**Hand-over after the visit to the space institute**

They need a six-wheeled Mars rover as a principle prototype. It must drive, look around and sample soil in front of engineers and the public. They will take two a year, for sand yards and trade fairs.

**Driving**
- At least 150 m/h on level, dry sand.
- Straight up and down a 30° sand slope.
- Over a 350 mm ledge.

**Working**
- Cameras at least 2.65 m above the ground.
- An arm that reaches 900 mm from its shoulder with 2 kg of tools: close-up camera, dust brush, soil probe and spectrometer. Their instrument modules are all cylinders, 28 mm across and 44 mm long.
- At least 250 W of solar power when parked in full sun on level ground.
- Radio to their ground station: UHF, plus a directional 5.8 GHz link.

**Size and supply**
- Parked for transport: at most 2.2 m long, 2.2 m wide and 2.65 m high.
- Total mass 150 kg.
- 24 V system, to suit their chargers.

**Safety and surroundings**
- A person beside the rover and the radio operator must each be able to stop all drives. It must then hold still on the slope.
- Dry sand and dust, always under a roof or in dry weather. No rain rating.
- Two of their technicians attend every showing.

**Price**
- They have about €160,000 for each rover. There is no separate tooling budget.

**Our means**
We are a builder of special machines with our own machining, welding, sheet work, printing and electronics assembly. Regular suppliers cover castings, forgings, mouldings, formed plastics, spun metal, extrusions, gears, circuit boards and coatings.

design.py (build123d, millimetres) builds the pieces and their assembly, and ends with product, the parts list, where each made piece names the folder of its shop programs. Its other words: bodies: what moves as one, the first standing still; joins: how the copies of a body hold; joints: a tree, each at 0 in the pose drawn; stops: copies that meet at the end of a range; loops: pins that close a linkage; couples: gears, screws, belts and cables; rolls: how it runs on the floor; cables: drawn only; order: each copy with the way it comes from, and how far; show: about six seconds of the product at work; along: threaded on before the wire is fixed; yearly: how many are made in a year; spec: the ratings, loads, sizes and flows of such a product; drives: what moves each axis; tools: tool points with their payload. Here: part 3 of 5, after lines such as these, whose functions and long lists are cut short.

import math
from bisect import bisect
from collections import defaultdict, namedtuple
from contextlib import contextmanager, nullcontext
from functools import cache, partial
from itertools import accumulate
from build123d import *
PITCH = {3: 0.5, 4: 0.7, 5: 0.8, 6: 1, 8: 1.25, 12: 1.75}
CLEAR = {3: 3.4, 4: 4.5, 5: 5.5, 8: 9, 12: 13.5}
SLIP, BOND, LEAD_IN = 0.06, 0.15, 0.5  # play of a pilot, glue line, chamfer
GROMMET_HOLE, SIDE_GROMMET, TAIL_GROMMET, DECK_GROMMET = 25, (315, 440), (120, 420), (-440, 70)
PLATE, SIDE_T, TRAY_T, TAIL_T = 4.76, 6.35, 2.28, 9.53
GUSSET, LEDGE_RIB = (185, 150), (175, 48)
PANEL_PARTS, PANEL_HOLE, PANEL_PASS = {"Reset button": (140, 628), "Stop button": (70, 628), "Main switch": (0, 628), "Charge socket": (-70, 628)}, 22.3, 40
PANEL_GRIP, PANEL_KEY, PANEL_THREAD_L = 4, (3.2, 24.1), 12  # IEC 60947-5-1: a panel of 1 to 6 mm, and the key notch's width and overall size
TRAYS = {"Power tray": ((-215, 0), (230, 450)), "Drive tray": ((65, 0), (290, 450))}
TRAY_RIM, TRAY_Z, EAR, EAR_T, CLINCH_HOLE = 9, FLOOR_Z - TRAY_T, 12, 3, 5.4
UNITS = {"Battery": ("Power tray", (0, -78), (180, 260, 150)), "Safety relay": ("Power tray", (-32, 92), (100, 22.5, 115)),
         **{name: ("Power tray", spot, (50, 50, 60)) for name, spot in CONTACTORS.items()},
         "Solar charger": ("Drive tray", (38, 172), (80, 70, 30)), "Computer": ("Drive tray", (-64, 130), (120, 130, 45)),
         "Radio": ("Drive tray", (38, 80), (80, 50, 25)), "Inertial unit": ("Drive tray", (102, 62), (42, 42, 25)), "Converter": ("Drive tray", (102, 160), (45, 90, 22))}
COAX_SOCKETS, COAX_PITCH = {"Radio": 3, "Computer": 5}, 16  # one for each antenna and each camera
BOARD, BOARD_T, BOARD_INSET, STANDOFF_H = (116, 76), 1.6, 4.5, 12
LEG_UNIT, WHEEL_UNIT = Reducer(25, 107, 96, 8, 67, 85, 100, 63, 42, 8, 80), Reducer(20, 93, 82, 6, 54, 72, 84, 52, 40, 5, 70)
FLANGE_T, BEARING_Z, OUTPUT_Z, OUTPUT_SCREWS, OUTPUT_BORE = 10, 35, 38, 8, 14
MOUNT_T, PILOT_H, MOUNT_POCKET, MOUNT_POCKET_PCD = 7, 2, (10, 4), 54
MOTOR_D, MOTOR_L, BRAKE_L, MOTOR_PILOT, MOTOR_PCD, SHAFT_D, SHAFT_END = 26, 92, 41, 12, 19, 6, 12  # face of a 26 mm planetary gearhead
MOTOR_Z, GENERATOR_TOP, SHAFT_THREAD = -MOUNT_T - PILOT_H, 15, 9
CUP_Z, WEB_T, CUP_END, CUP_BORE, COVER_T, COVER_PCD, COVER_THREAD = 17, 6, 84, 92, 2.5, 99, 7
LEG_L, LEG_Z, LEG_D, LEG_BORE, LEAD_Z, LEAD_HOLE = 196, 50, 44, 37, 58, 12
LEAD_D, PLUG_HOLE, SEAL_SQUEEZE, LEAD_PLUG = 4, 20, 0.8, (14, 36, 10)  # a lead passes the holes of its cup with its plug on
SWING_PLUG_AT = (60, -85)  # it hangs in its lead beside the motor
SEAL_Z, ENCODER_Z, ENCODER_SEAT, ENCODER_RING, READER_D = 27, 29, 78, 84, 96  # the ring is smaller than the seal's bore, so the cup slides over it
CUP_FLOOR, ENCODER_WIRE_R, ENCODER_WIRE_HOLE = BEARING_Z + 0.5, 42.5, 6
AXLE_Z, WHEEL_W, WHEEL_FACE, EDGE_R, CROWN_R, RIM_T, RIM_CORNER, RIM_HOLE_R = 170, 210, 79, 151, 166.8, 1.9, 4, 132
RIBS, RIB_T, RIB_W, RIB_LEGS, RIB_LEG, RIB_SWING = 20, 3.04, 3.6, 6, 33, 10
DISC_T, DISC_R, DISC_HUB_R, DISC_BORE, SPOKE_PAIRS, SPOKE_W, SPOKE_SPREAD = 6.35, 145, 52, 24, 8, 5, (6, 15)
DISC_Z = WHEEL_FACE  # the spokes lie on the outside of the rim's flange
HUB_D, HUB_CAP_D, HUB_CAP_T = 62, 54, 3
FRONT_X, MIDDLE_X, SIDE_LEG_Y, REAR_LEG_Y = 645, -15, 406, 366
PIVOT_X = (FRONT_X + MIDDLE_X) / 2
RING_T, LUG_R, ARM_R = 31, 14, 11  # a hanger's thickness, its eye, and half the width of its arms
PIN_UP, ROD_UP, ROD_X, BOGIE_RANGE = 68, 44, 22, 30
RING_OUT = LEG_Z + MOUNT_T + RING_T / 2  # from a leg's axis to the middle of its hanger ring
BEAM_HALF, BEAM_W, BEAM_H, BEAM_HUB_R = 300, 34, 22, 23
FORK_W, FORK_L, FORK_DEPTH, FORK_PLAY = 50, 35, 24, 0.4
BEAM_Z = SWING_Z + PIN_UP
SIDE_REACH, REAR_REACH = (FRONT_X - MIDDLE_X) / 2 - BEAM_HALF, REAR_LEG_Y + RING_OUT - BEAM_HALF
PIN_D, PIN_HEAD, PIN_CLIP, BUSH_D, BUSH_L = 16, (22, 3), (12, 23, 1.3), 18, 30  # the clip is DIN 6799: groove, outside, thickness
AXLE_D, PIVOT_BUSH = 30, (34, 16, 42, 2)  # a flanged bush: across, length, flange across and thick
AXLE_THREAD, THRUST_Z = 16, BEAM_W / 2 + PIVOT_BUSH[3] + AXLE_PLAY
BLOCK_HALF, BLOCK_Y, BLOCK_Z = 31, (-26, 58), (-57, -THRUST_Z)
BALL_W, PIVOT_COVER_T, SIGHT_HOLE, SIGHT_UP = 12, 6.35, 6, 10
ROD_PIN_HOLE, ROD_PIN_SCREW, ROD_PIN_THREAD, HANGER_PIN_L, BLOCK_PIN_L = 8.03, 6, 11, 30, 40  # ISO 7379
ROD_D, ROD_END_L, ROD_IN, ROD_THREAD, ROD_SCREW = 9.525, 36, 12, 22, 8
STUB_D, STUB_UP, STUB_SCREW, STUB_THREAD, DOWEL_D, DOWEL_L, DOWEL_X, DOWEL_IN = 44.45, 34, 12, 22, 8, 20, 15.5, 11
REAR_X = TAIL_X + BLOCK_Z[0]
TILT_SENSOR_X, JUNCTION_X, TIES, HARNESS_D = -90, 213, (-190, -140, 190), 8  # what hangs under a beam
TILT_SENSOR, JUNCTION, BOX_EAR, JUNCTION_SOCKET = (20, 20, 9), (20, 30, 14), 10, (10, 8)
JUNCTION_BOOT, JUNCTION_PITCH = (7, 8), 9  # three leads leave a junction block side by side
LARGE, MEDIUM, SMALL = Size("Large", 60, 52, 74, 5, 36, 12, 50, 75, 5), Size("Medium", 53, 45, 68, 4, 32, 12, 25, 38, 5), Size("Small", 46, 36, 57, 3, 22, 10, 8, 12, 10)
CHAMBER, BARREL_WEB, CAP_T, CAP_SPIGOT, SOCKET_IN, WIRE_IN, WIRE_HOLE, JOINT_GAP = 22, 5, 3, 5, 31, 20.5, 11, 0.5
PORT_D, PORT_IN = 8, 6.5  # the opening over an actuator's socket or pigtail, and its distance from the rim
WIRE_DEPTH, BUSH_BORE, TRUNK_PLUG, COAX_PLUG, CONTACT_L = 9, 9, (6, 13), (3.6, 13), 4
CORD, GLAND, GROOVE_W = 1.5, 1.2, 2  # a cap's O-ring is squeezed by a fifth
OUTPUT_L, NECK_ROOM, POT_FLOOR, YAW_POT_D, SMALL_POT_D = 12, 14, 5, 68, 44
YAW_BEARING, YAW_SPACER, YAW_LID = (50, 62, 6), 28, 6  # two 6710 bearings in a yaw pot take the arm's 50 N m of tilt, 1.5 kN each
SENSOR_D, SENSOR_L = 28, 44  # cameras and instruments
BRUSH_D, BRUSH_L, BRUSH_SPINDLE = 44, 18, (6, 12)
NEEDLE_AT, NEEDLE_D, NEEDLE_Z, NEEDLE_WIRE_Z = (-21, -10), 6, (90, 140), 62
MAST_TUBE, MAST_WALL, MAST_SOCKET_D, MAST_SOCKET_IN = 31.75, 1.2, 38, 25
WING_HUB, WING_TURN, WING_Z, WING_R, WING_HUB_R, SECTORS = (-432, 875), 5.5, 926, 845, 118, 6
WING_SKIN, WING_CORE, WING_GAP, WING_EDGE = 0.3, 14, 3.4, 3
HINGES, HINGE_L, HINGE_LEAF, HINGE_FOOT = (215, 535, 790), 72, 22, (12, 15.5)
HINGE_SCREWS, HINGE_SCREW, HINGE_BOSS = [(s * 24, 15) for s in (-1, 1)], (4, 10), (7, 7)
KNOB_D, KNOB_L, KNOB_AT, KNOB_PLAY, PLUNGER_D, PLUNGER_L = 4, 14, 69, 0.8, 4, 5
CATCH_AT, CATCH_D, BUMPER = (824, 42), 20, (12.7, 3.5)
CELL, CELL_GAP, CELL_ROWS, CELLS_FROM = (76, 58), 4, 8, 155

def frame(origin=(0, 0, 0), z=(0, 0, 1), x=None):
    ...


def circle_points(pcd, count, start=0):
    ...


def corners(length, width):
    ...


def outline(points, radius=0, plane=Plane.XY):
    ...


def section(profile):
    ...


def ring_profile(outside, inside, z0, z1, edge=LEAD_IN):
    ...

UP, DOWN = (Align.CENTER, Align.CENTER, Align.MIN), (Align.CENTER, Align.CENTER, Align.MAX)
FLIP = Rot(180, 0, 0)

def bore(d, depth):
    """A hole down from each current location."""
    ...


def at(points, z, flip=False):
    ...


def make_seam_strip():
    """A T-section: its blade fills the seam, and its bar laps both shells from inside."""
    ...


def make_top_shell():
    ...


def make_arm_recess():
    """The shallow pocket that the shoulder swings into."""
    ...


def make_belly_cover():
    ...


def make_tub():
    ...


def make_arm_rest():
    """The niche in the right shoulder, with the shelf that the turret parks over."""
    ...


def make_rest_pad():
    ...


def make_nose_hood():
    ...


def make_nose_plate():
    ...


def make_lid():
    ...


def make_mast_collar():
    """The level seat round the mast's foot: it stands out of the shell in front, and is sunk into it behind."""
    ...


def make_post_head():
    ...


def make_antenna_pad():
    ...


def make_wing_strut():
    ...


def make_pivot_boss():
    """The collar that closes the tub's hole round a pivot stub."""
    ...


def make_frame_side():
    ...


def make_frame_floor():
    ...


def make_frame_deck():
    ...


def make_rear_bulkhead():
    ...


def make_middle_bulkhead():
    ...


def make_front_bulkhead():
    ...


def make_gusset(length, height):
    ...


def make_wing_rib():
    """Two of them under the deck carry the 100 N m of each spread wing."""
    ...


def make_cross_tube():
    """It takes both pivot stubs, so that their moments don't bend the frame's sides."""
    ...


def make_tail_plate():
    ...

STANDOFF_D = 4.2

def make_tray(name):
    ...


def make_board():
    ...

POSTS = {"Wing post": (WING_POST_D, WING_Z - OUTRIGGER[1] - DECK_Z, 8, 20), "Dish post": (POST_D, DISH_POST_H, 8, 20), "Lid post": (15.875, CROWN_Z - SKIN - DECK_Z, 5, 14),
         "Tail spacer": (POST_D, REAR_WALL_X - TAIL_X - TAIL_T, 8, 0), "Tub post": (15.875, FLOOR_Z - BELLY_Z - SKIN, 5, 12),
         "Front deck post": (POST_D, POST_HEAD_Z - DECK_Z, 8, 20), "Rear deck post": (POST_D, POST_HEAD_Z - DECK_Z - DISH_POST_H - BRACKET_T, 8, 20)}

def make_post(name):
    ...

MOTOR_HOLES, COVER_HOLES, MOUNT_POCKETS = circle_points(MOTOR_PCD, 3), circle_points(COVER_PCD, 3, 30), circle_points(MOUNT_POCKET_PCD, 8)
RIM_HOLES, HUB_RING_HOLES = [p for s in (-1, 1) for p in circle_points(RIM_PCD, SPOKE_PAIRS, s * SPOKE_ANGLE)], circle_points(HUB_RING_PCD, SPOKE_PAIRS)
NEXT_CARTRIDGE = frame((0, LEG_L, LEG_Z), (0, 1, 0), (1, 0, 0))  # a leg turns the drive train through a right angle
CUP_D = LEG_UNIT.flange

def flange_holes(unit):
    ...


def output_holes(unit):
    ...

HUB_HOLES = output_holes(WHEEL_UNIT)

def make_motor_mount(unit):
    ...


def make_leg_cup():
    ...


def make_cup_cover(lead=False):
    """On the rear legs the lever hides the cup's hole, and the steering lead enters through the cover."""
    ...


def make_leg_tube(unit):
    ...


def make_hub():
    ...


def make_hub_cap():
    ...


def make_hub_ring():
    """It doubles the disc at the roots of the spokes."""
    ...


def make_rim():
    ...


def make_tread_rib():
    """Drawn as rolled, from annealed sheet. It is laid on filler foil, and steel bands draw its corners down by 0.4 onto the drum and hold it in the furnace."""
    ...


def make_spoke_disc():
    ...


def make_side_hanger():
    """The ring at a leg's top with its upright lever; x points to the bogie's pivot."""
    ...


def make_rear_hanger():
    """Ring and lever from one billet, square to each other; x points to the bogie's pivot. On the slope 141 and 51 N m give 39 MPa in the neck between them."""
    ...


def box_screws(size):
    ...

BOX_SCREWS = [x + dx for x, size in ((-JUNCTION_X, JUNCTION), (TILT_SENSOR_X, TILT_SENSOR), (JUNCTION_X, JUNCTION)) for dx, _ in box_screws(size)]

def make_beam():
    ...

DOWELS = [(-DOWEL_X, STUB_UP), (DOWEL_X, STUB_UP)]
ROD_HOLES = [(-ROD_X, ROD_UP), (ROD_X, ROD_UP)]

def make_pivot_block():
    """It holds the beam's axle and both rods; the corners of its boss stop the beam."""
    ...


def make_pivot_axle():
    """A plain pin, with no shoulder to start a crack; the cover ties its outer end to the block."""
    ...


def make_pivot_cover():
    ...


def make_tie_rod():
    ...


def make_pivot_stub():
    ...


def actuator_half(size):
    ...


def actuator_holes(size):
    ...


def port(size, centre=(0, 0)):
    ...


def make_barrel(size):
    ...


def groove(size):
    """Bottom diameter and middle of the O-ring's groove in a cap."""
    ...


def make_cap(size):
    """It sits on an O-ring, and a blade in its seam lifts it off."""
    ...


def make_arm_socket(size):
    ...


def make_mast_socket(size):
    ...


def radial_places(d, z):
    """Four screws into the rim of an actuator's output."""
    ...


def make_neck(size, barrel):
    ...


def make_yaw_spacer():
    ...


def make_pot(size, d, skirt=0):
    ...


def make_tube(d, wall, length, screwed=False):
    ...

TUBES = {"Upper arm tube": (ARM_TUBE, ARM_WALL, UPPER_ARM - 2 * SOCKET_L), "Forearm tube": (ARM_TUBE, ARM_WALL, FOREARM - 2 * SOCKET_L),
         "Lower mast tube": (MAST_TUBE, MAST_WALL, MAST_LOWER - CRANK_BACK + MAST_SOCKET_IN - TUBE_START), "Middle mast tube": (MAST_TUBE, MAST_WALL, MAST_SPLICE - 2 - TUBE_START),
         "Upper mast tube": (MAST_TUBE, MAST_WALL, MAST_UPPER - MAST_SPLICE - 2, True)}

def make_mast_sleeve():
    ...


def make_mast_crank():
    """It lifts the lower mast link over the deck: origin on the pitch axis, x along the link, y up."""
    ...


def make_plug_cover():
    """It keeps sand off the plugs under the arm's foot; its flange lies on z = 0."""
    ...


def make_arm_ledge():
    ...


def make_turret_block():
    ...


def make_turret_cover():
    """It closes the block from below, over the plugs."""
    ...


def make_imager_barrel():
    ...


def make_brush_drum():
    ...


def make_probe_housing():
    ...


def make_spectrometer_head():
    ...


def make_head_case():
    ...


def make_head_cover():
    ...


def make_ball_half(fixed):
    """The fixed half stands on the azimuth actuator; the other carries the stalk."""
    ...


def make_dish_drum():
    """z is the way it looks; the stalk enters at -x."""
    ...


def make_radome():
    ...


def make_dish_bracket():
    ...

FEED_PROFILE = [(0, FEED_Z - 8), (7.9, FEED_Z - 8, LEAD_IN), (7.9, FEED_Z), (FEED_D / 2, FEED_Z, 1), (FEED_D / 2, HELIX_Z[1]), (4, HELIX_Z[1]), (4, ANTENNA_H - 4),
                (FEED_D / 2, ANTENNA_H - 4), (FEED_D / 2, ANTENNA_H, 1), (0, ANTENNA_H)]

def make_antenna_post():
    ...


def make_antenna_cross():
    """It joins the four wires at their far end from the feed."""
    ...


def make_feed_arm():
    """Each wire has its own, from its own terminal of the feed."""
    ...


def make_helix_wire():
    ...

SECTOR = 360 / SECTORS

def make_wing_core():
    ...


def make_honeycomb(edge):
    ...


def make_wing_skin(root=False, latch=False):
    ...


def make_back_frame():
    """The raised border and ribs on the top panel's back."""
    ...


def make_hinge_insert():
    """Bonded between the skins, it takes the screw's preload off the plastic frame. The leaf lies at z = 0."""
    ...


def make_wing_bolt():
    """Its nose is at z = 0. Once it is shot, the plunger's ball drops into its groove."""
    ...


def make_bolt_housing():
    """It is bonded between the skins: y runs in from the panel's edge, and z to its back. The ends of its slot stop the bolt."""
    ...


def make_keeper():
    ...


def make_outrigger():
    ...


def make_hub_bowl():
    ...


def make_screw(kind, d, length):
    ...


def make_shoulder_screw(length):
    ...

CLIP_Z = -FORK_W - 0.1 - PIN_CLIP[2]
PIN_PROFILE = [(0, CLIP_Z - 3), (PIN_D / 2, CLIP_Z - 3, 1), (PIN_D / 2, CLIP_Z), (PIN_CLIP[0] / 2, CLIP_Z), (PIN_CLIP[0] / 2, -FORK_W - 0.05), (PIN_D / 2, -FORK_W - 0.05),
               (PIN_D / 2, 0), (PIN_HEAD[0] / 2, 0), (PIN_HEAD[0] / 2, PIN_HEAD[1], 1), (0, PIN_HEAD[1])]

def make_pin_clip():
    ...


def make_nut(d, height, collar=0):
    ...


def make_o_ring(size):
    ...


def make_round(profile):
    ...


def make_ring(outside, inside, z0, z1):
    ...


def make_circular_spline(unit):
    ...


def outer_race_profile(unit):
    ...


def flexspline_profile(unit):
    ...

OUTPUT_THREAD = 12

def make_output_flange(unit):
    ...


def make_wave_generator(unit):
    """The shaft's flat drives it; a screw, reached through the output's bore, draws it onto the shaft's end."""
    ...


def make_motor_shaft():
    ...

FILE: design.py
def make_gearmotor():
    with BuildPart() as part:
        revolve(section([(0, MOTOR_Z - MOTOR_L), (MOTOR_D / 2 - 0.5, MOTOR_Z - MOTOR_L), (MOTOR_D / 2 - 0.5, MOTOR_Z - 38), (MOTOR_D / 2, MOTOR_Z - 38), (MOTOR_D / 2, MOTOR_Z), (MOTOR_PILOT / 2, MOTOR_Z),
                         (MOTOR_PILOT / 2, MOTOR_Z + PILOT_H), (SHAFT_D / 2 + 0.03, MOTOR_Z + PILOT_H), (SHAFT_D / 2 + 0.03, -24.6), (0, -24.6)]), Axis.Z)
        with at(MOTOR_HOLES, MOTOR_Z):
            bore(3, 7)
    return part.part


MOTOR_TIP = MOTOR_Z - MOTOR_L - BRAKE_L
BRAKE_PROFILE = [(0, MOTOR_TIP), (10.5, MOTOR_TIP, 1), (10.5, MOTOR_TIP + 17), (12.5, MOTOR_TIP + 17, 1), (12.5, MOTOR_Z - MOTOR_L), (0, MOTOR_Z - MOTOR_L)]
BALL_PROFILE = [(4, -BALL_W / 2), (5.2, -BALL_W / 2), (6.4, -4.6), (7.9, -1.5), (7.9, 1.5), (6.4, 4.6), (5.2, BALL_W / 2), (4, BALL_W / 2)]
PIVOT_BUSH_PROFILE = [(AXLE_D / 2 + 0.03, PIVOT_BUSH[3] - PIVOT_BUSH[1]), (PIVOT_BUSH[0] / 2 + 0.03, PIVOT_BUSH[3] - PIVOT_BUSH[1], LEAD_IN), (PIVOT_BUSH[0] / 2 + 0.03, 0), (PIVOT_BUSH[2] / 2, 0),
                      (PIVOT_BUSH[2] / 2, PIVOT_BUSH[3]), (AXLE_D / 2 + 0.03, PIVOT_BUSH[3])]
BLANK_PROFILE = [(0, OUTPUT_Z + 0.5), (OUTPUT_BORE / 2 + 0.03, OUTPUT_Z + 0.5, LEAD_IN), (OUTPUT_BORE / 2 + 0.03, OUTPUT_Z + WEB_T), (10, OUTPUT_Z + WEB_T),
                 (10, LEAD_Z - LEAD_PLUG[2] / 2), (0, LEAD_Z - LEAD_PLUG[2] / 2)]
CLINCH_PROFILE = [(2, -0.9), (CLINCH_HOLE / 2, -0.9), (CLINCH_HOLE / 2, 0), (3.95, 0), (3.95, 2), (2, 2)]


def make_rod_end():  # ISO 12240-4, series K
    with BuildPart() as part:
        Cylinder(12, 9)
        with Locations(frame((ROD_END_L, 0, 0), (1, 0, 0))):
            Cylinder(6.25, ROD_END_L - 15, align=DOWN)
            Cylinder(4.4, ROD_END_L - 9, align=DOWN)
            bore(ROD_SCREW, 16)
        revolve(section([(0, -4.5), (6.5, -4.5), (7.95, -1.5), (7.95, 1.5), (6.5, 4.5), (0, 4.5)]), Axis.Z, mode=Mode.SUBTRACT)
    return part.part


def make_beam_box(size, leads=False):
    with BuildPart() as part:
        Box(size[0] + 2 * BOX_EAR, size[1], 3, align=UP)
        Box(*size, align=UP)
        with at(box_screws(size), 3):
            bore(CLEAR[3], 3)
        if leads:
            with at([(0, k * JUNCTION_PITCH) for k in (-1, 0, 1)], size[2]):
                Cone(JUNCTION_BOOT[0] / 2, LEAD_D / 2 + 0.5, JUNCTION_BOOT[1], align=UP)
            with Locations(frame((0, -size[1] / 2, size[2] / 2), (0, -1, 0))):
                Cylinder(JUNCTION_SOCKET[0] / 2, JUNCTION_SOCKET[1], align=UP)
    return part.part


def make_lead_plug():
    with BuildPart() as part:
        Box(*LEAD_PLUG)
        chamfer(part.edges().filter_by(Axis.Y).group_by(Axis.Z)[-1], 2)
    return part.part


def make_cable_tie():
    with BuildPart() as part:
        with BuildSketch(Plane.YZ):
            with Locations((-HARNESS_D / 2 - 0.25, 0)):
                RectangleRounded(BEAM_H + HARNESS_D + 2.9, BEAM_W + 2.4, 1.3)
                Rectangle(BEAM_H + HARNESS_D + 0.5, BEAM_W, mode=Mode.SUBTRACT)
        extrude(amount=2.4, both=True)
    return part.part


ACTUATOR_THREAD, RADIAL_THREAD, ACTUATOR_SOCKET_H = 11, 7.5, 4


def make_actuator_case(size):
    half = actuator_half(size)
    with BuildPart() as part:
        revolve(section([(size.hollow / 2 + 1.1, -half), (size.case / 2, -half, LEAD_IN), (size.case / 2, half - OUTPUT_L - 0.3), (size.hollow / 2 + 1.1, half - OUTPUT_L - 0.3)]), Axis.Z)
        with at(actuator_holes(size), -half, True):
            bore(size.screw, ACTUATOR_THREAD)
        with at([port(size)], -half):
            Cylinder(PORT_D / 2 - 0.5, ACTUATOR_SOCKET_H, align=DOWN)
    return part.part


def make_actuator_output(size, radial):
    """Flange and hollow shaft. A yaw actuator's flange is tapped in its rim, a pitch actuator's in its face."""
    half = actuator_half(size)
    with BuildPart() as part:
        revolve(section([(size.hollow / 2, 1 - half), (size.hollow / 2 + 1.05, 1 - half), (size.hollow / 2 + 1.05, half - OUTPUT_L), (size.case / 2, half - OUTPUT_L), (size.case / 2, half, LEAD_IN), (size.hollow / 2, half)]), Axis.Z)
        with Locations(*radial_places(size.case, half - OUTPUT_L / 2)) if radial else at(actuator_holes(size), half):
            bore(size.screw, RADIAL_THREAD if radial else ACTUATOR_THREAD)
    return part.part

SENSOR_PROFILE = [(0, -SENSOR_L), (SENSOR_D / 2, -SENSOR_L, LEAD_IN), (SENSOR_D / 2, 0, 1), (10, 0), (9, -2), (0, -1)]
PROBE_PROFILE = ring_profile(SENSOR_D, 0, -SENSOR_L, 0)
BRUSH_MOTOR_PROFILE = [*PROBE_PROFILE[:3], ((BRUSH_SPINDLE[0] + SLIP) / 2, 0), ((BRUSH_SPINDLE[0] + SLIP) / 2, -BRUSH_SPINDLE[1] - 0.1), (0, -BRUSH_SPINDLE[1] - 0.1)]
NEEDLE_PROFILE = [(0, NEEDLE_Z[0]), (NEEDLE_D / 2, NEEDLE_Z[0], 0.3), (NEEDLE_D / 2, NEEDLE_Z[1] - 6), (0.5, NEEDLE_Z[1]), (0, NEEDLE_Z[1])]


def make_brush_head():
    """A hub on its spindle, with eight tufts of bristles."""
    with BuildPart() as part:
        revolve(section([(0, -BRUSH_SPINDLE[1]), (BRUSH_SPINDLE[0] / 2, -BRUSH_SPINDLE[1]), (BRUSH_SPINDLE[0] / 2, 0.5), (BRUSH_D / 2, 0.5), (BRUSH_D / 2, 4), (0, 4)]), Axis.Z)
        with at(circle_points(BRUSH_D - 10, 6) + circle_points(14, 2, 90), BRUSH_L):
            Cylinder(4.5, BRUSH_L - 4, align=DOWN)
    return part.part


def make_hinge_leaf(middle):
    """One leaf of a stop hinge, its pin along x: it lies on +y and under z = 0. One reaches down its panel's edge to a foot, which the next panel meets when open."""
    knuckles = [(0, HINGE_L / 3 - 0.4)] if middle else [(s * HINGE_L / 3, HINGE_L / 3) for s in (-1, 1)]
    others = [(s * HINGE_L / 3, HINGE_L / 3 + 0.4) for s in (-1, 1)] if middle else [(0, HINGE_L / 3)]
    (near, far), under = HINGE_FOOT, -WING_GAP / 2
    with BuildPart() as part:
        lip = [(0, under)] if middle else [(WING_EDGE, under), (WING_EDGE, -far), (-WING_EDGE, -far), (-WING_EDGE, -near), (WING_EDGE / 2, -near), (WING_EDGE / 2, under)]
        extrude(outline([(0, 0), (WING_EDGE + HINGE_LEAF, 0), (WING_EDGE + HINGE_LEAF, under), *lip], plane=Plane.YZ), HINGE_L / 2, both=True)
        for spans, radius, mode in ((others, 2.8, Mode.SUBTRACT), (knuckles, 2.6, Mode.ADD)):
            for x, length in spans:
                with Locations((x, 0, 0)):
                    Cylinder(radius, length, rotation=(0, 90, 0), mode=mode)
        Cylinder(1.33 if middle else 1.3, HINGE_L, rotation=(0, 90, 0), mode=Mode.SUBTRACT if middle else Mode.ADD)
        with at(HINGE_SCREWS, 0):
            Cylinder(HINGE_BOSS[0] / 2, HINGE_BOSS[1] - under, align=DOWN)
            bore(HINGE_SCREW[0], HINGE_BOSS[1] - under)
    return part.part


def make_plunger():
    """Its ball is drawn pushed in, with its tip at z = 0."""
    with BuildPart() as part:
        revolve(section(ring_profile(PLUNGER_D, 0, 0.2, PLUNGER_L + 0.2, 0.3)), Axis.Z)
        Sphere(1.5, align=UP)
    return part.part


def make_cell_array():
    """Rows of solar cells, joined by their ribbons."""
    along, across = (v + CELL_GAP for v in CELL)
    rows = [CELLS_FROM + CELL[0] / 2 + k * along for k in reversed(range(CELL_ROWS))]
    with BuildPart() as part:
        with BuildSketch():
            for x in rows:
                room = min((x - CELL[0] / 2) * math.tan(math.radians(SECTOR / 2)) - 34, math.sqrt((WING_R - 12) ** 2 - (x + CELL[0] / 2) ** 2))
                count = max(int(2 * room / across), 1)
                with Locations((x, 0)):
                    with GridLocations(0, across, 1, count):
                        Rectangle(*CELL)
                    Rectangle(2, (count - 1) * across + 2)
            with Locations(((rows[0] + rows[-1]) / 2, 15)):
                Rectangle(rows[0] - rows[-1], 2)
        extrude(amount=0.5)
    return part.part


def coax_sockets(name):
    count = COAX_SOCKETS[name]
    return [((k - (count - 1) / 2) * COAX_PITCH, 7 - UNITS[name][2][1] / 2) for k in range(count)]


def make_unit(name):
    """A cased electrical unit on two mounting ears, with its sockets on top."""
    length, width, height = UNITS[name][2]
    with BuildPart() as part:
        Box(length, width, height, align=UP)
        fillet(part.edges().filter_by(Axis.Z), 3)
        Box(length, width + 2 * EAR, EAR_T, align=UP)
        with at(corners(length - EAR, width + EAR), EAR_T):
            bore(CLEAR[4], EAR_T)
        with at([(s * length / 4, 0) for s in (-1, 1)], height):
            Cylinder(7, SOCKET_H, align=UP)
        if name in COAX_SOCKETS:
            with at(coax_sockets(name), height):
                Cylinder(3.2, SOCKET_H, align=UP)
    return part.part


SOCKET_H = 8
STOP_PROFILE = [(0, -48), (9.5, -48), (9.5, -PANEL_THREAD_L), (11, -PANEL_THREAD_L), (11, 0), (15, 0), (15, 8), (9, 8), (9, 16), (20, 16), (20, 24, 2), (12, 28), (0, 29)]  # 22 mm panel mount
SWITCH_PROFILE = [(0, -40), (9.5, -40), (9.5, -PANEL_THREAD_L), (11, -PANEL_THREAD_L), (11, 0), (15, 0), (15, 6), (10, 6), (10, 18, 2), (0, 18)]
RESET_PROFILE = [*SWITCH_PROFILE[:7], (11, 6), (11, 9, 1), (0, 9)]
CHARGE_PROFILE = [(0, -32), (9.5, -32), (9.5, -PANEL_THREAD_L), (11, -PANEL_THREAD_L), (11, 0), (15, 0), (15, 3), (11, 3), (11, 14), (8, 14), (8, 4), (0, 4)]


def make_panel_part(profile):
    """Its key lies in the plate's notch."""
    with BuildPart() as part:
        revolve(section(profile), Axis.Z)
        Box(PANEL_KEY[0] - 0.4, PANEL_KEY[1] - PANEL_HOLE / 2 - 0.4, PANEL_GRIP - 1, align=(Align.CENTER, Align.MAX, Align.MAX))
    return part.part


def grommet_profile(grip):
    r = GROMMET_HOLE / 2
    return [(r - 4, -grip / 2 - 3), (r, -grip / 2 - 3), (r + 1.2, -grip / 2), (r, -grip / 2), (r, grip / 2), (r + 3, grip / 2), (r + 3, grip / 2 + 3, 1), (r - 4, grip / 2 + 3)]


# ================================================================ list of pieces
ALLOY, SHEET_ALLOY, STRONG_ALLOY, NYLON = "aluminium 6061-T6", "aluminium 5052-H32", "aluminium 7075-T6", "PA12"
SHAFT_STEEL = "alloy steel 42CrMo4"
ORANGE, BEIGE, BLACK, GREY, BARE = "#e8430f paint", "#d9c3b0 paint", "#17171a paint", "#7a766e anodised aluminium", "aluminium"
COLOURS = {"beige": BEIGE, "black": BLACK}
BUILD, PIECES = {}, {}


def made(name, build, material, finish=BARE, **more):
    """What follows a comma in a name is only its colour."""
    BUILD[name] = build
    PIECES[name] = {"folder": name.split(",")[0].lower().replace(" ", "_"), "material": material, "finish": finish, **more}


def bought(name, build, text, finish=None, grams=None, threads=None, **more):
    BUILD[name] = build
    PIECES[name] = {"bought": text, **{k: v for k, v in (("finish", finish), ("grams", grams), ("threads", threads)) if v}, **more}


def point(place, x=0, y=0, z=0):
    return [round(v, 3) + 0 for v in (place * Pos(x, y, z)).position]


def way(place, x=0, y=0, z=1):
    return [round(v, 6) + 0 for v in ((place * Pos(x, y, z)).position - place.position).normalized()]


def threads(places, d, depth, pitch=None, male=False):
    return [{"male": male, "d": d, "pitch": pitch or PITCH[d], "from": point(p), "to": point(p, z=-depth)} for p in places]


for name, build in (("Top shell", make_top_shell), ("Tub", make_tub)):
    made(name, build, "ABS", ORANGE)
for name, build in (("Arm rest", make_arm_rest), ("Arm recess", make_arm_recess), ("Nose hood", make_nose_hood), ("Nose plate", make_nose_plate), ("Mast collar", make_mast_collar),
                    ("Antenna pad", make_antenna_pad), ("Wing strut", make_wing_strut)):
    made(name, build, NYLON, ORANGE)
for name, build in (("Lid", make_lid), ("Pivot boss", make_pivot_boss), ("Arm ledge", make_arm_ledge)):
    made(name, build, ALLOY, ORANGE)
for name, build in (("Frame side", make_frame_side), ("Frame floor", make_frame_floor), ("Frame deck", make_frame_deck), ("Rear bulkhead", make_rear_bulkhead), ("Middle bulkhead", make_middle_bulkhead),
                    ("Front bulkhead", make_front_bulkhead), ("Gusset", partial(make_gusset, *GUSSET)), ("Ledge rib", partial(make_gusset, *LEDGE_RIB)), ("Wing rib", make_wing_rib),
                    ("Cross tube", make_cross_tube), ("Motor mount", partial(make_motor_mount, LEG_UNIT)), ("Wheel motor mount", partial(make_motor_mount, WHEEL_UNIT)),
                    ("Leg cup", make_leg_cup), ("Leg tube", partial(make_leg_tube, LEG_UNIT)), ("Axle tube", partial(make_leg_tube, WHEEL_UNIT)), ("Cup cover", make_cup_cover),
                    ("Lead cover", partial(make_cup_cover, True)), ("Hub", make_hub), ("Hub cap", make_hub_cap), ("Side hanger", make_side_hanger), ("Rear hanger", make_rear_hanger),
                    ("Pivot cover", make_pivot_cover), ("Pivot stub", make_pivot_stub), ("Yaw spacer", make_yaw_spacer)):
    made(name, build, ALLOY)
made("Post head", make_post_head, ALLOY)
for name in TRAYS:
    made(name, partial(make_tray, name), SHEET_ALLOY)
for name in POSTS:
    made(name, partial(make_post, name), ALLOY, ORANGE if name == "Wing post" else BARE)
for name in ("Driver board", "Power board"):
    made(name, make_board, "FR4", "green plastic")
made("Rest pad", make_rest_pad, "rubber", "black rubber")
made("Tail plate", make_tail_plate, ALLOY, BLACK)
made("Rim", make_rim, ALLOY, GREY)
made("Tread rib", make_tread_rib, ALLOY, GREY)
made("Spoke disc", make_spoke_disc, STRONG_ALLOY, GREY)
made("Hub ring", make_hub_ring, ALLOY, GREY)
made("Belly cover", make_belly_cover, SHEET_ALLOY, ORANGE)
made("Beam", make_beam, STRONG_ALLOY)
made("Pivot block", make_pivot_block, STRONG_ALLOY)
made("Pivot axle", make_pivot_axle, SHAFT_STEEL, "nickel")
made("Tie rod", make_tie_rod, SHAFT_STEEL, "nickel")
for colour, paint in COLOURS.items():
    for size in (LARGE, MEDIUM, SMALL):
        made(f"{size.name} barrel, {colour}", partial(make_barrel, size), ALLOY, paint)
        made(f"{size.name} cap, {colour}", partial(make_cap, size), ALLOY, paint)
    made(f"Small neck, {colour}", partial(make_neck, SMALL, SMALL), ALLOY, paint)
for size in (LARGE, MEDIUM, SMALL):
    made(f"{size.name} arm socket", partial(make_arm_socket, size), ALLOY, BEIGE)
for size in (MEDIUM, SMALL):
    made(f"{size.name} mast socket", partial(make_mast_socket, size), ALLOY, BLACK)
for name, sizes in TUBES.items():
    made(name, partial(make_tube, *sizes), ALLOY, BLACK if "mast" in name else BEIGE)
for name, build in (("Yaw neck", partial(make_neck, MEDIUM, LARGE)), ("Yaw pot", partial(make_pot, MEDIUM, YAW_POT_D)), ("Pan pot", partial(make_pot, SMALL, SMALL_POT_D, MAST_SOCKET_IN)),
                    ("Mast crank", make_mast_crank), ("Mast sleeve", make_mast_sleeve), ("Head cover", make_head_cover)):
    made(name, build, ALLOY, BLACK)
for name, build in (("Small pot", partial(make_pot, SMALL, SMALL_POT_D)), ("Turret block", make_turret_block), ("Dish bracket", make_dish_bracket), ("Outrigger", make_outrigger),
                    ("Wing skin", make_wing_skin), ("Root skin", partial(make_wing_skin, root=True)), ("Latch skin", partial(make_wing_skin, latch=True))):
    made(name, build, ALLOY, BEIGE)
for name, build in (("Imager barrel", make_imager_barrel), ("Brush drum", make_brush_drum), ("Probe housing", make_probe_housing), ("Spectrometer head", make_spectrometer_head), ("Hub bowl", make_hub_bowl),
                    ("Ball foot", partial(make_ball_half, True)), ("Ball stalk", partial(make_ball_half, False)), ("Dish drum", make_dish_drum)):
    made(name, build, NYLON, BEIGE)
made("Head case", make_head_case, NYLON, BLACK)
made("Turret cover", make_turret_cover, NYLON, BEIGE)
made("Plug cover", make_plug_cover, NYLON, ORANGE)
made("Antenna post", make_antenna_post, NYLON, "#cfcac4 paint")
made("Radome", make_radome, "ABS", BEIGE)
made("Wing core", make_wing_core, "ABS", BEIGE)
made("Back frame", make_back_frame, "ABS", BEIGE)
for name, build in (("Hinge insert", make_hinge_insert), ("Bolt housing", make_bolt_housing), ("Keeper", make_keeper)):
    made(name, build, ALLOY)
made("Wing bolt", make_wing_bolt, SHAFT_STEEL, "nickel")
made("Feed arm", make_feed_arm, "brass C260", "nickel")
made("Antenna cross", make_antenna_cross, "brass C260", "nickel")
made("Helix wire", make_helix_wire, "brass C260", "nickel")

# Motor, gearhead, reducer and its ratio, rated and peak N m, degrees a second. The peak is what the driver's current limit gives: 0.1 N m x 4000 x 0.55 at the swing,
# whose gear bears 140 N m on average and 229 repeatedly. A size 25 bearing bears 128 N m of tilt, a size 20 one 91.
Gearing = namedtuple("Gearing", "name motor gearhead unit ratio rated peak speed")
SWING = Gearing("Swing", "Swing", 25, LEG_UNIT, 160, 140, 220, 6)
STEER = Gearing("Steering", "Drive", 15, LEG_UNIT, 100, 52, 90, 18)
ROLL = Gearing("Drive", "Drive", 15, WHEEL_UNIT, 100, 52, 90, 19)
for gearing in (SWING, ROLL):
    motor = f"DC gear motor 26 mm, 24 V 50 W, {gearing.gearhead}:1, with power-off brake, encoder and a pigtail with keyed plug"
    bought(f"{gearing.motor} motor", make_gearmotor, motor, "dark grey paint", 300, threads([Pos(x, y, MOTOR_Z) for x, y in MOTOR_HOLES], 3, 7))
    bought(f"{gearing.motor} brake and encoder", partial(make_round, BRAKE_PROFILE), motor, "black plastic", 65)
    bought(f"{gearing.motor} motor shaft", make_motor_shaft, motor, "steel", 10, threads([Pos(0, 0, SHAFT_END)], 3, SHAFT_THREAD))
for gearing in (SWING, STEER, ROLL):
    unit = gearing.unit
    reducer = f"strain wave reducer unit, size {unit.size}, {gearing.ratio}:1, with crossed roller bearing" + ", light high-torque type with a seat for a ring encoder" * (unit is LEG_UNIT)
    taps = threads([Pos(x, y, OUTPUT_Z) for x, y in output_holes(unit)], unit.output_screw, OUTPUT_THREAD)
    for name, build, grams in (("circular spline", partial(make_circular_spline, unit), (330, 300)), ("outer race", partial(make_round, outer_race_profile(unit)), (270, 270)),
                               ("flexspline", partial(make_round, flexspline_profile(unit)), (45, 70)), ("output flange", partial(make_output_flange, unit), (235, 290)),
                               ("wave generator", partial(make_wave_generator, unit), (100, 170))):
        bought(f"{gearing.name} {name}", build, reducer, "steel", grams[unit is LEG_UNIT], taps if name == "output flange" else None)
for name, unit, width, grams in (("Lip seal", LEG_UNIT, 9, 30), ("Hub seal", WHEEL_UNIT, 7, 18)):
    bought(name, partial(make_ring, unit.seal, unit.race, SEAL_Z - width, SEAL_Z), f"radial shaft seal {unit.race} x {unit.seal} x {width}, NBR", "black rubber", grams, material="rubber NBR")
bought("Encoder ring", partial(make_ring, ENCODER_RING, ENCODER_SEAT + 0.1, ENCODER_Z, BEARING_Z), f"magnetic code ring {ENCODER_SEAT} x {ENCODER_RING}", "black plastic", 20)
bought("Encoder reader", partial(make_ring, READER_D - 0.1, ENCODER_RING + 2, ENCODER_Z + 0.5, CUP_FLOOR), f"absolute ring encoder {READER_D} mm, 5 V, reads a separate code ring", "green plastic", 15)
bought("Blanking plug", partial(make_round, BLANK_PROFILE), f"blanking plug for a {OUTPUT_BORE} mm hole, NBR", "black rubber", 4, material="rubber NBR")
bought("Lead plug", make_lead_plug, "keyed plug and socket, 12 ways, 5 A, on a self-adhesive base", "white plastic", 6)
bought("Swing plug", make_lead_plug, "keyed in-line cable plug and socket, 12 ways, 5 A", "white plastic", 6)
for name, (d, length), text in (("Trunk plug", TRUNK_PLUG, "keyed in-line cable plug and socket 6 mm, six ways of 3 A, two for each pole"), ("Coax plug", COAX_PLUG, "in-line MMCX cable plug and jack, 50 ohm")):
    bought(name, partial(make_round, ring_profile(d, 0, -length / 2, length / 2)), text, "nickel", 1)
for name, hole, text in (("Lead seal", LEAD_D, f"split sealing grommet for a {LEAD_D} mm cable in"), ("Blind seal", 0, "blind grommet for")):
    bought(name, partial(make_ring, PLUG_HOLE + 2 * SEAL_SQUEEZE, hole, -6, 0), f"{text} a {PLUG_HOLE} mm hole, EPDM", "black rubber", 2, material="rubber EPDM")
bought("Seam strip", make_seam_strip, "T-section sealing strip 19 x 6, EPDM, hard bar and soft blade, 3.6 m", "black rubber", 250, material="rubber EPDM")
bought("Pivot bush", partial(make_round, PIVOT_BUSH_PROFILE), f"flanged plain bush {AXLE_D} x {PIVOT_BUSH[0]} x {PIVOT_BUSH[1]}, PTFE-lined bronze", "bronze", 32)
bought("Link pin", partial(make_round, PIN_PROFILE), f"headed hinge pin {PIN_D} x {FORK_W} with a groove, hardened and ground", "steel", 95)
bought("Pin clip", make_pin_clip, f"DIN6799 {PIN_CLIP[0]}")
bought("Dowel", partial(make_round, ring_profile(DOWEL_D, 0, 0, DOWEL_L, 0.8)), f"ISO2338 {DOWEL_D}x{DOWEL_L}")
bought("Link bush", partial(make_ring, BUSH_D + 0.05, PIN_D + 0.05, -BUSH_L / 2, BUSH_L / 2), f"plain bush {PIN_D} x {BUSH_D} x {BUSH_L}, PTFE-lined bronze", "bronze", 12)
for name, length in (("Hanger shoulder screw", HANGER_PIN_L), ("Block shoulder screw", BLOCK_PIN_L)):
    bought(name, partial(make_shoulder_screw, length), f"shoulder screw ISO 7379 8 x {length}, M{ROD_PIN_SCREW}, 12.9", "blackened steel", 8 + 0.4 * length,
           threads([Pos(0, 0, -length)], ROD_PIN_SCREW, ROD_PIN_THREAD, male=True))
bought("Rod nut", partial(make_nut, ROD_PIN_SCREW, 5.2, 1.8), f"ISO7040 M{ROD_PIN_SCREW}")
for name, outside, inside in (("inner", YAW_BEARING[0] + 5.9, YAW_BEARING[0]), ("outer", YAW_BEARING[1], YAW_BEARING[0] + 6)):
    bought(f"Yaw bearing {name} ring", partial(make_ring, outside, inside, 0, YAW_BEARING[2]), "sealed ball bearing 6710-2RS, 50 x 62 x 6", "steel", 18)
bought("Rod end", make_rod_end, "rod end M8 female, stainless", "stainless steel", 36, threads([frame((ROD_END_L, 0, 0), (1, 0, 0))], ROD_SCREW, 16))
bought("Rod end ball", partial(make_round, BALL_PROFILE), "rod end M8 female, stainless", "chrome", 10)
bought("Jam nut", partial(make_nut, 8, 4), "ISO4035 M8")
bought("Nut", partial(make_nut, 8, 6.8, 2.4), "ISO7040 M8")
bought("Tail nut", partial(make_nut, 12, 10.8, 3.6), "ISO7040 M12")
bought("Clinch nut", partial(make_round, CLINCH_PROFILE), "CLINCH M4")
for size in (LARGE, MEDIUM, SMALL):
    bought(f"{size.name} O-ring", partial(make_o_ring, size), f"ORING {math.floor(groove(size)[0])}x{CORD}", material="rubber NBR")
bought("Standoff", partial(make_ring, STANDOFF_D, 3, 0, STANDOFF_H), f"STANDOFF M3x{STANDOFF_H}")
bought("Junction block", partial(make_beam_box, JUNCTION, True), "junction block potted on its harness, with bend reliefs for three unbroken leads and a 4-pole M8 socket, 30 V, IP67", "black plastic", 20)
bought("Tilt sensor", partial(make_beam_box, TILT_SENSOR), "inclinometer, 5 V, CAN, IP67", "black plastic", 20)
bought("Cable tie", make_cable_tie, "cable tie 4.8 x 160, nylon", "black plastic", 1, flexible=True)
for name, grip in (("Grommet", 5), ("Side grommet", SIDE_T), ("Thick grommet", TAIL_T)):
    bought(name, partial(make_round, grommet_profile(grip)), f"cable grommet for a {GROMMET_HOLE} mm hole, grip {grip:.0f}, EPDM", "black rubber", 3, material="rubber EPDM")
bought("Lead bush", partial(make_ring, LEAD_HOLE + 0.06, BUSH_BORE, -6.5, 0), f"split cable bush for a {LEAD_HOLE} mm hole, EPDM", "black rubber", 0.3, material="rubber EPDM")
bought("Port bush", partial(make_ring, PORT_D + 0.06, TRUNK_PLUG[0] + 0.5, -6.5, 0), f"split cable bush for an {PORT_D} mm hole, EPDM", "black rubber", 0.1, material="rubber EPDM")
bought("Barrel bush", partial(make_ring, WIRE_HOLE + 0.06, BUSH_BORE, -3, 0), f"split cable bush for a {WIRE_HOLE} mm hole, EPDM", "black rubber", 0.1, material="rubber EPDM")
PANEL_THREAD = threads([Pos()], 22, PANEL_THREAD_L, 1, True)
bought("Stop button", partial(make_panel_part, STOP_PROFILE), "emergency stop button 22 mm, two break contacts, 24 V 3 A", "red plastic", 60, PANEL_THREAD)
bought("Reset button", partial(make_panel_part, RESET_PROFILE), "push button 22 mm, one make contact, 24 V 3 A", "blue plastic", 35, PANEL_THREAD)
bought("Main switch", partial(make_panel_part, SWITCH_PROFILE), "rotary on-off switch 22 mm, three poles, 30 V 6 A", "black plastic", 40, PANEL_THREAD)
bought("Charge socket", partial(make_panel_part, CHARGE_PROFILE), "panel socket 22 mm, three poles, 30 V 10 A", "nickel", 40, PANEL_THREAD)
bought("Panel nut", partial(make_ring, 29, 22, -5, 0), "ring nut M22 x 1", "black plastic", 4, threads([Pos()], 22, 5, 1))
for name, text, grams in (("Battery", "LiFePO4 battery 25.6 V 24 Ah with management board, remote on-off input, thermistor and 40 A fuse", 7000), ("Contactor", "DC contactor with mirror contact, coil 24 V, 50 A", 250),
                          ("Safety relay", "safety relay 24 V 2 W, two channels, monitored manual reset and feedback loop, three make contacts 8 A and a signal contact", 190),
                          ("Solar charger", "MPPT solar charge controller 24 V 15 A, step-down, for strings of 72 to 108 cells, with remote on-off input", 250), ("Computer", "fanless computer 12 V 15 W with two terminated CAN ports, an isolated input, a relay output and five powered GMSL camera inputs", 900),
                          ("Radio", "radio modem 12 V 5 W with two stop relays, two UHF sockets and one for 5.8 GHz", 150), ("Inertial unit", "inertial measurement unit 12 V 1 W", 60), ("Converter", "DC converter 24 V to 12 V, 60 W", 160)):
    bought(name, partial(make_unit, name), text, "dark grey paint", grams)
for size, radial, grams in ((LARGE, False, 720), (MEDIUM, False, 480), (MEDIUM, True, 480), (SMALL, False, 230), (SMALL, True, 230)):
    name, half = f"{size.name} {'yaw' if radial else 'pitch'} actuator", actuator_half(size)
    text = f"hollow-shaft servo actuator {size.case} mm with high-torque planetary gear, 24 V, peak {size.peak} N m, rated {size.rated} N m, with brake, absolute encoder, CAN driver and {'a pigtail with keyed plug' if radial else 'keyed socket'}, {'rim' if radial else 'face'} flange"
    bought(f"{name} case", partial(make_actuator_case, size), text, "blackened steel", 0.75 * grams, threads([Pos(x, y, -half) * FLIP for x, y in actuator_holes(size)], size.screw, ACTUATOR_THREAD))
    taps = (radial_places(size.case, half - OUTPUT_L / 2), size.screw, RADIAL_THREAD) if radial else ([Pos(x, y, half) for x, y in actuator_holes(size)], size.screw, ACTUATOR_THREAD)
    bought(f"{name} output", partial(make_actuator_output, size, radial), text, "steel", 0.25 * grams, threads(*taps))
bought("Camera", partial(make_round, SENSOR_PROFILE), "HD camera module 28 mm, 12 V 2 W, video and supply by one GMSL coax pigtail with MMCX plug", "black plastic", 55)
bought("Spectrometer", partial(make_round, SENSOR_PROFILE), "infrared spectrometer module 28 mm, 24 V 3 W", "black plastic", 90)
bought("Contact probe", partial(make_round, PROBE_PROFILE), "soil probe module 28 mm, 24 V 1 W", "black plastic", 70)
bought("Probe needle", partial(make_round, NEEDLE_PROFILE), "soil temperature needle 6 x 50, stainless", "stainless steel", 8)
BRUSH = "dust brush 44 mm on its gear motor 28 mm, 24 V 6 W, with CAN driver"
bought("Dust brush", partial(make_round, BRUSH_MOTOR_PROFILE), BRUSH, "black plastic", 95)
bought("Brush head", make_brush_head, BRUSH, "stainless steel", 15)
bought("Helix feed", partial(make_round, FEED_PROFILE), "four-phase feed for a quadrifilar helix, UHF, 50 ohm", "#cfcac4 plastic", 25)
bought("Dish feed", partial(make_ring, 150, 0, 0, 12), "patch array antenna 150 mm, 5.8 GHz, 50 ohm", "green plastic", 140)
for name, middle, grams in (("Hinge leaf", False, 51), ("Hinge flap", True, 28)):
    bought(name, partial(make_hinge_leaf, middle), "butt hinge 72 mm with a 180 degree stop and tapped bosses, stainless", "stainless steel", grams,
           threads([Pos(*p, -WING_GAP / 2 - HINGE_BOSS[1]) * FLIP for p in HINGE_SCREWS], HINGE_SCREW[0], WING_GAP / 2 + HINGE_BOSS[1]))
bought("Bolt knob", partial(make_round, ring_profile(KNOB_D, 0, 0, KNOB_L, 0.4)), f"ISO2338 {KNOB_D}x{KNOB_L}")
bought("Spring plunger", make_plunger, f"ball spring plunger {PLUNGER_D} x {PLUNGER_L} to press in, 6 N, stainless", "stainless steel", 0.4)
bought("Stow magnet", partial(make_ring, CATCH_D, 0, 0, WING_CORE), f"MAGNET {CATCH_D}x{WING_CORE}")
bought("Stow bumper", partial(make_ring, BUMPER[0], 0, 0, BUMPER[1]), f"self-adhesive rubber bumper {BUMPER[0]} x {BUMPER[1]}", "#d9c3b0 rubber", 0.5, material="rubber")
HONEYCOMBS = {"Front honeycomb": 1, "Rear honeycomb": -1}
for name, edge in HONEYCOMBS.items():
    bought(name, partial(make_honeycomb, edge), f"aramid honeycomb sheet 14 mm, 29 kg/m3, cut to the {name.split()[0].lower()} bay", "#a8702a plastic", 65)
bought("Cell array", make_cell_array, "string of 48 monocrystalline silicon solar cells, 25 V 36 W at its working point, laminated", "#16265e plastic", 230)


# ================================================================ assembly: each function places its pieces in the order in which they go together
PLACES, BODIES, STEPS = defaultdict(list), defaultdict(list, frame=[]), [[]]
JOINS, JOINTS, STOPS, LOOPS, COUPLES, DRIVES, WHEELS, TOOLS, FRAMES = [], [], [], [], [], [], [], [], {}
SCREW_NAMES = {"ISO4762": "Cap screw", "ISO7380": "Button screw", "ISO10642": "Countersunk screw", "TAPPING": "Tapping screw"}
SIDES, ORIGIN, X, Y, Z = {"right": -1, "left": 1}, Pos(), (1, 0, 0), (0, 1, 0), (0, 0, 1)
BACK, RIGHT, BELOW = (-1, 0, 0), (0, -1, 0), (0, 0, -1)


def add_copy(name, place, body):
    PLACES[name].append(place)
    BODIES[body].append(f"{name}-{len(PLACES[name])}")
    return BODIES[body][-1]


def step(names, **how):
    STEPS[-1].append({"put": list(names), **(how if any("put" in s for s in STEPS[-1]) else {})})


def come(place, direction, travel):
    return {"from": way(place, *direction), "travel": travel}

def put(name, places, body="frame", direction=Z, travel=60, **joins):
    """One step: copies of a piece come along a direction of their own; press=, glue= or weld= names what they are joined to."""
    places = places if isinstance(places, list) else [places]
    names = [add_copy(name, place, body) for place in places]
    step(names, **come(places[0], direction, travel))
    for how, others in joins.items():
        JOINS.extend([name, other, how] for name in names for other in (others if isinstance(others, list) else [others]))
    return names[0]


def put_unit(parts, place, direction, travel):
    """The parts of one bought unit, as (name, body) or (name, body, place)."""
    names = [add_copy(name, own[0] if own else place, body) for name, body, *own in parts]
    step(names, **come(place, direction, travel))
    return names


def screws(kind, d, length, places, body="frame", travel=0, window=None):
    """Inside the frame a screw comes in by a window first."""
    size = f"{d}x{length}" if kind == "TAPPING" else f"M{d}x{length}"
    name = f"{SCREW_NAMES[kind]} {size}"
    bought(name, partial(make_screw, kind, d, length), f"{kind} {size}")
    ways = defaultdict(list)
    for place in places:
        ways[tuple(round(v, 3) for v in way(place))].append(place)
    for alike in ways.values():
        how = come(alike[0], Z, travel or length + 25)
        step([add_copy(name, place, body) for place in alike], **({"path": [[how["travel"] * v for v in how["from"]], *window]} if window else how))


def on(place, points, z, flip=False):
    return [place * Pos(x, y, z) * (FLIP if flip else ORIGIN) for x, y in points]


@contextmanager
def group(name, **how):
    """What is put inside is built on the bench, and then goes in as one."""
    STEPS.append([])
    yield
    STEPS[-2].append({"group": name, "steps": STEPS.pop()})
    step(["@" + name], **how)


def hinge(name, fixed, moving, place, span=None, **more):
    FRAMES[name] = place
    JOINTS.append({"name": name, "type": "hinge", "on": fixed, "moves": moving, "at": point(place), "axis": way(place), **({"range": list(span)} if span else {}), **more})


def about(place, axis):
    return frame(point(place), axis)


def drive(joint, by, rating):
    DRIVES.append({"joint": joint, "by": list(by), "rated": rating.rated, "peak": rating.peak, "speed": rating.speed, "brake": True})


# ---------------------------------------------------------------- legs
def cartridge(joint, place, fixed, moving, gearing, axis, span=None):
    rotor, kind, unit = f"{joint} rotor", gearing.name, gearing.unit
    with group(f"{joint} cartridge", **come(place, Z, 160)):
        put("Motor mount" if unit is LEG_UNIT else "Wheel motor mount", place, fixed)
        motor, _, shaft = put_unit([(f"{gearing.motor} motor", fixed), (f"{gearing.motor} brake and encoder", fixed), (f"{gearing.motor} motor shaft", rotor)], place, BELOW, 30)
        screws("ISO10642", 3, 12, on(place, MOTOR_HOLES, -PILOT_H - 0.5), fixed)
        _, race, flexspline, _, generator = put_unit([(f"{kind} circular spline", fixed), (f"{kind} outer race", fixed), (f"{kind} flexspline", moving), (f"{kind} output flange", moving),
                                                      (f"{kind} wave generator", rotor)], place, Z, 25)
        screws("ISO4762", 3, 10, [place * Pos(0, 0, GENERATOR_TOP)], rotor)
    screws("ISO4762", 5, 25, on(place, flange_holes(unit), FLANGE_T), fixed)
    hinge(joint, fixed, moving, about(place, axis), span)
    hinge(rotor, fixed, rotor, about(place, axis))
    COUPLES.append({"follows": rotor, "drive": joint, "ratio": -gearing.ratio, "between": [generator, flexspline], "unit": True})
    drive(joint, (motor, shaft), gearing)
    return race


def leg_link(body, tube, place, fixed, race):
    """A cup on one cartridge's output, with the tube that takes the next. The encoder's ring is bonded on the race's shoulder, in the open, before the cup goes over it."""
    rear = body.endswith("rear leg")
    put("Encoder ring", place, fixed, travel=15, glue=race)
    with group(f"{body} link", **come(place, Z, 30)):
        cup = put("Leg cup", place, body)
        put(tube, place * NEXT_CARTRIDGE, body, travel=20, weld=cup)
        put("Encoder reader", place, body, BELOW, 25, glue=cup)
        put("Lip seal", place, body, BELOW, 15, press=cup)
        put("Blind seal" if rear else "Lead seal", place * frame((0, 1 - CUP_D / 2, LEAD_Z), RIGHT), body, travel=12, press=cup)
    screws("ISO4762", LEG_UNIT.output_screw, 16, on(place, output_holes(LEG_UNIT), OUTPUT_Z + WEB_T), body)
    blank = put("Blanking plug", place, body, travel=50, press=cup)
    put("Lead plug", place * Pos(0, 0, LEAD_Z), body, travel=40, glue=blank)
    cover = put("Lead cover" if rear else "Cup cover", place, body, travel=10)
    if rear:
        put("Lead seal", place * Pos(0, 0, CUP_END + COVER_T), body, travel=10, press=cover)
    screws("ISO10642", 3, 8, on(place, COVER_HOLES, CUP_END + COVER_T), body)
    return place * NEXT_CARTRIDGE


def wheel(body, place):
    with group(f"{body} hub", **come(place, Z, 30)):
        hub = put("Hub", place, body)
        put("Hub seal", place, body, BELOW, 15, press=hub)
    with group(f"{body} rim", **come(place, Z, WHEEL_W + 10)):
        drum = place * Pos(0, 0, WHEEL_FACE) * FLIP
        with group(f"{body} tread"):
            rim = put("Rim", drum, body)
            ribs = [put("Tread rib", drum * Rot(0, 0, 360 * k / RIBS) * frame((CROWN_R, 0, WHEEL_W / 2), X, Z), body, travel=25, braze=rim) for k in range(RIBS)]
        for pair in (drum * Rot(0, 0, 360 * k / SPOKE_PAIRS) for k in range(SPOKE_PAIRS)):
            nuts = [add_copy("Clinch nut", seat, body) for seat in on(pair, RIM_HOLES[::SPOKE_PAIRS], RIM_T)]
            step(nuts, path=[[travel * v for v in way(pair, *direction)] for direction, travel in ((Z, 10), (BACK, 30), (Z, WHEEL_W))])
            JOINS.extend([nut, rim, "press"] for nut in nuts)
        put("Spoke disc", place * Pos(0, 0, DISC_Z), body, travel=10)
        put("Hub ring", place * Pos(0, 0, DISC_Z + DISC_T), body, travel=10)
        screws("ISO7380", 4, 12, on(place, RIM_HOLES, DISC_Z + DISC_T), body)
        screws("ISO7380", 4, 8, on(place, HUB_RING_HOLES, DISC_Z + DISC_T + RIM_T), body)
    put("Hub cap", place * Pos(0, 0, DISC_Z + DISC_T), body, travel=10)
    screws("ISO7380", 5, 60, on(place, HUB_HOLES, DISC_Z + DISC_T + HUB_CAP_T), body)
    WHEELS.append([body, *ribs])


def leg(name, swing, near):
    hanger, thigh, knuckle, tyre = (f"{name} {part}" for part in ("hanger", "leg", "knuckle", "wheel"))
    steering = leg_link(thigh, "Leg tube", swing, hanger, cartridge(f"{name} swing", swing, hanger, thigh, SWING, Y, (-45, 45)))
    axle = leg_link(knuckle, "Axle tube", steering, thigh, cartridge(f"{name} steering", steering, thigh, knuckle, STEER, Z, (-90, 90)))
    cartridge(tyre, axle, knuckle, tyre, ROLL, Y)
    wheel(tyre, axle)
    FRAMES[name, "plug"] = swing * Pos(near * SWING_PLUG_AT[0], 0, SWING_PLUG_AT[1]) * Rot(90, 0, 0)
    put("Swing plug", FRAMES[name, "plug"], hanger, RIGHT, 100)
    FRAMES[name] = (swing, steering, axle)


# Each bogie: its pivot, and the legs at its -x and +x ends
BOGIES = {"right": (frame((PIVOT_X, -SIDE_LEG_Y - RING_OUT, BEAM_Z), RIGHT, X), ("right middle", "right front")),
          "left": (frame((PIVOT_X, SIDE_LEG_Y + RING_OUT, BEAM_Z), Y, BACK), ("left front", "left middle")),
          "rear": (frame((REAR_X, 0, BEAM_Z), BACK, RIGHT), ("left rear", "right rear"))}
BLOCKS = {}


def pivot_block(name, travel):
    pivot = BOGIES[name][0]
    with group(f"{name} pivot", **come(pivot, Z, travel)):
        block = put("Pivot block", pivot)
        put("Pivot axle", pivot, press=block)
        put("Dowel", on(pivot, DOWELS, BLOCK_Z[0] + PILOT_H + DOWEL_IN, True), travel=20, press=block)
    screws("ISO4762", STUB_SCREW, 65 if name == "rear" else 55, on(pivot, [(0, STUB_UP)], BLOCK_Z[1]), travel=110)
    BLOCKS[name] = block


def bogie(name):
    (pivot, legs), block, body = BOGIES[name], BLOCKS[name], f"{name} beam"
    hinge(f"{name} bogie", "frame", body, pivot, (-BOGIE_RANGE, BOGIE_RANGE), holds_by="load")
    with group(f"{name} bogie", **come(pivot, Z, 200)):
        beam = put("Beam", pivot, body)
        for turn in (ORIGIN, FLIP):
            put("Pivot bush", pivot * turn * Pos(0, 0, BEAM_W / 2), body, travel=15, press=beam)
        under = pivot * frame((0, -BEAM_H / 2, 0), RIGHT, X)
        put("Tilt sensor", under * Pos(TILT_SENSOR_X, 0, 0), body, travel=15)
        put("Junction block", on(under, [(-JUNCTION_X, 0), (JUNCTION_X, 0)], 0), body, travel=15)
        screws("ISO4762", 3, 8, on(under, [(x, 0) for x in BOX_SCREWS], 3), body)
        for s, corner in zip((-1, 1), legs):
            hanger, reach = f"{corner} hanger", REAR_REACH if name == "rear" else SIDE_REACH
            centre = pivot * Pos(s * (BEAM_HALF + reach), -PIN_UP, 0)
            lever, depth = centre * Rot(0, 90 + 90 * s, 0), MOUNT_T + RING_T / 2
            swing = centre * (frame((-s * depth, 0, 0), (-s, 0, 0), (0, 0, -s)) if name == "rear" else frame((0, 0, -depth), BELOW, X))
            with group(f"{corner} corner", **come(pivot, (s, 0, 0), 180)):
                lug = put("Rear hanger" if name == "rear" else "Side hanger", lever, hanger)
                put("Link bush", lever * Pos(reach, PIN_UP, 0), hanger, travel=25, press=lug)
                leg(corner, swing, -s)
            head = pivot * Pos(s * BEAM_HALF, 0, FORK_W / 2)
            pin = put("Link pin", head, body, travel=60, press=beam)
            put("Pin clip", head * Pos(0, 0, CLIP_Z) * Rot(0, 0, -90), body, BACK, 20, snap=pin)
            hinge(hanger, body, hanger, pivot * Pos(s * BEAM_HALF, 0, 0))
        ties = [add_copy("Cable tie", pivot * Pos(x, 0, 0), body) for x in TIES]
        step(ties, in_place="tied")
        JOINS.extend([tie, beam, "tie"] for tie in ties)
    STOPS.extend({"joint": f"{name} bogie", "at": s * BOGIE_RANGE, "between": [beam, block]} for s in (-1, 1))
    for s, corner in zip((-1, 1), legs):
        rod, near = f"{corner} rod", pivot * Pos(s * ROD_X, ROD_UP, 0) * Rot(0, 0, 90 - 90 * s)
        far = near * Pos(BEAM_HALF, 0, 0) * Rot(0, 0, 180)
        with group(rod, **come(pivot, Y, 30)):
            put("Tie rod", near * frame((ROD_END_L - ROD_IN, 0, 0), X), rod)
            for end, holder in ((near, "frame"), (far, f"{corner} hanger")):
                put("Jam nut", end * frame((ROD_END_L, 0, 0), X, Y), rod, BELOW, 25)
                put_unit([("Rod end", rod), ("Rod end ball", holder)], end, BACK, 20)
        put("Hanger shoulder screw", far * Pos(0, 0, RING_T / 2), f"{corner} hanger")
        put("Rod nut", far * Pos(0, 0, -RING_T / 2) * FLIP, f"{corner} hanger", travel=15)
        hinge(rod, "frame", rod, near)
        LOOPS.append({"between": [rod, f"{corner} hanger"], "at": point(far), "axis": way(far)})
    put("Pivot cover", pivot * Pos(0, 0, THRUST_Z), travel=20)
    put("Block shoulder screw", on(pivot, ROD_HOLES, THRUST_Z + PIVOT_COVER_T))
    screws("ISO7380", 8, 20, on(pivot, [(0, 0)], THRUST_Z + PIVOT_COVER_T))


# ---------------------------------------------------------------- frame and body
def across(x):
    return frame((x, 0, 0), X, Y)
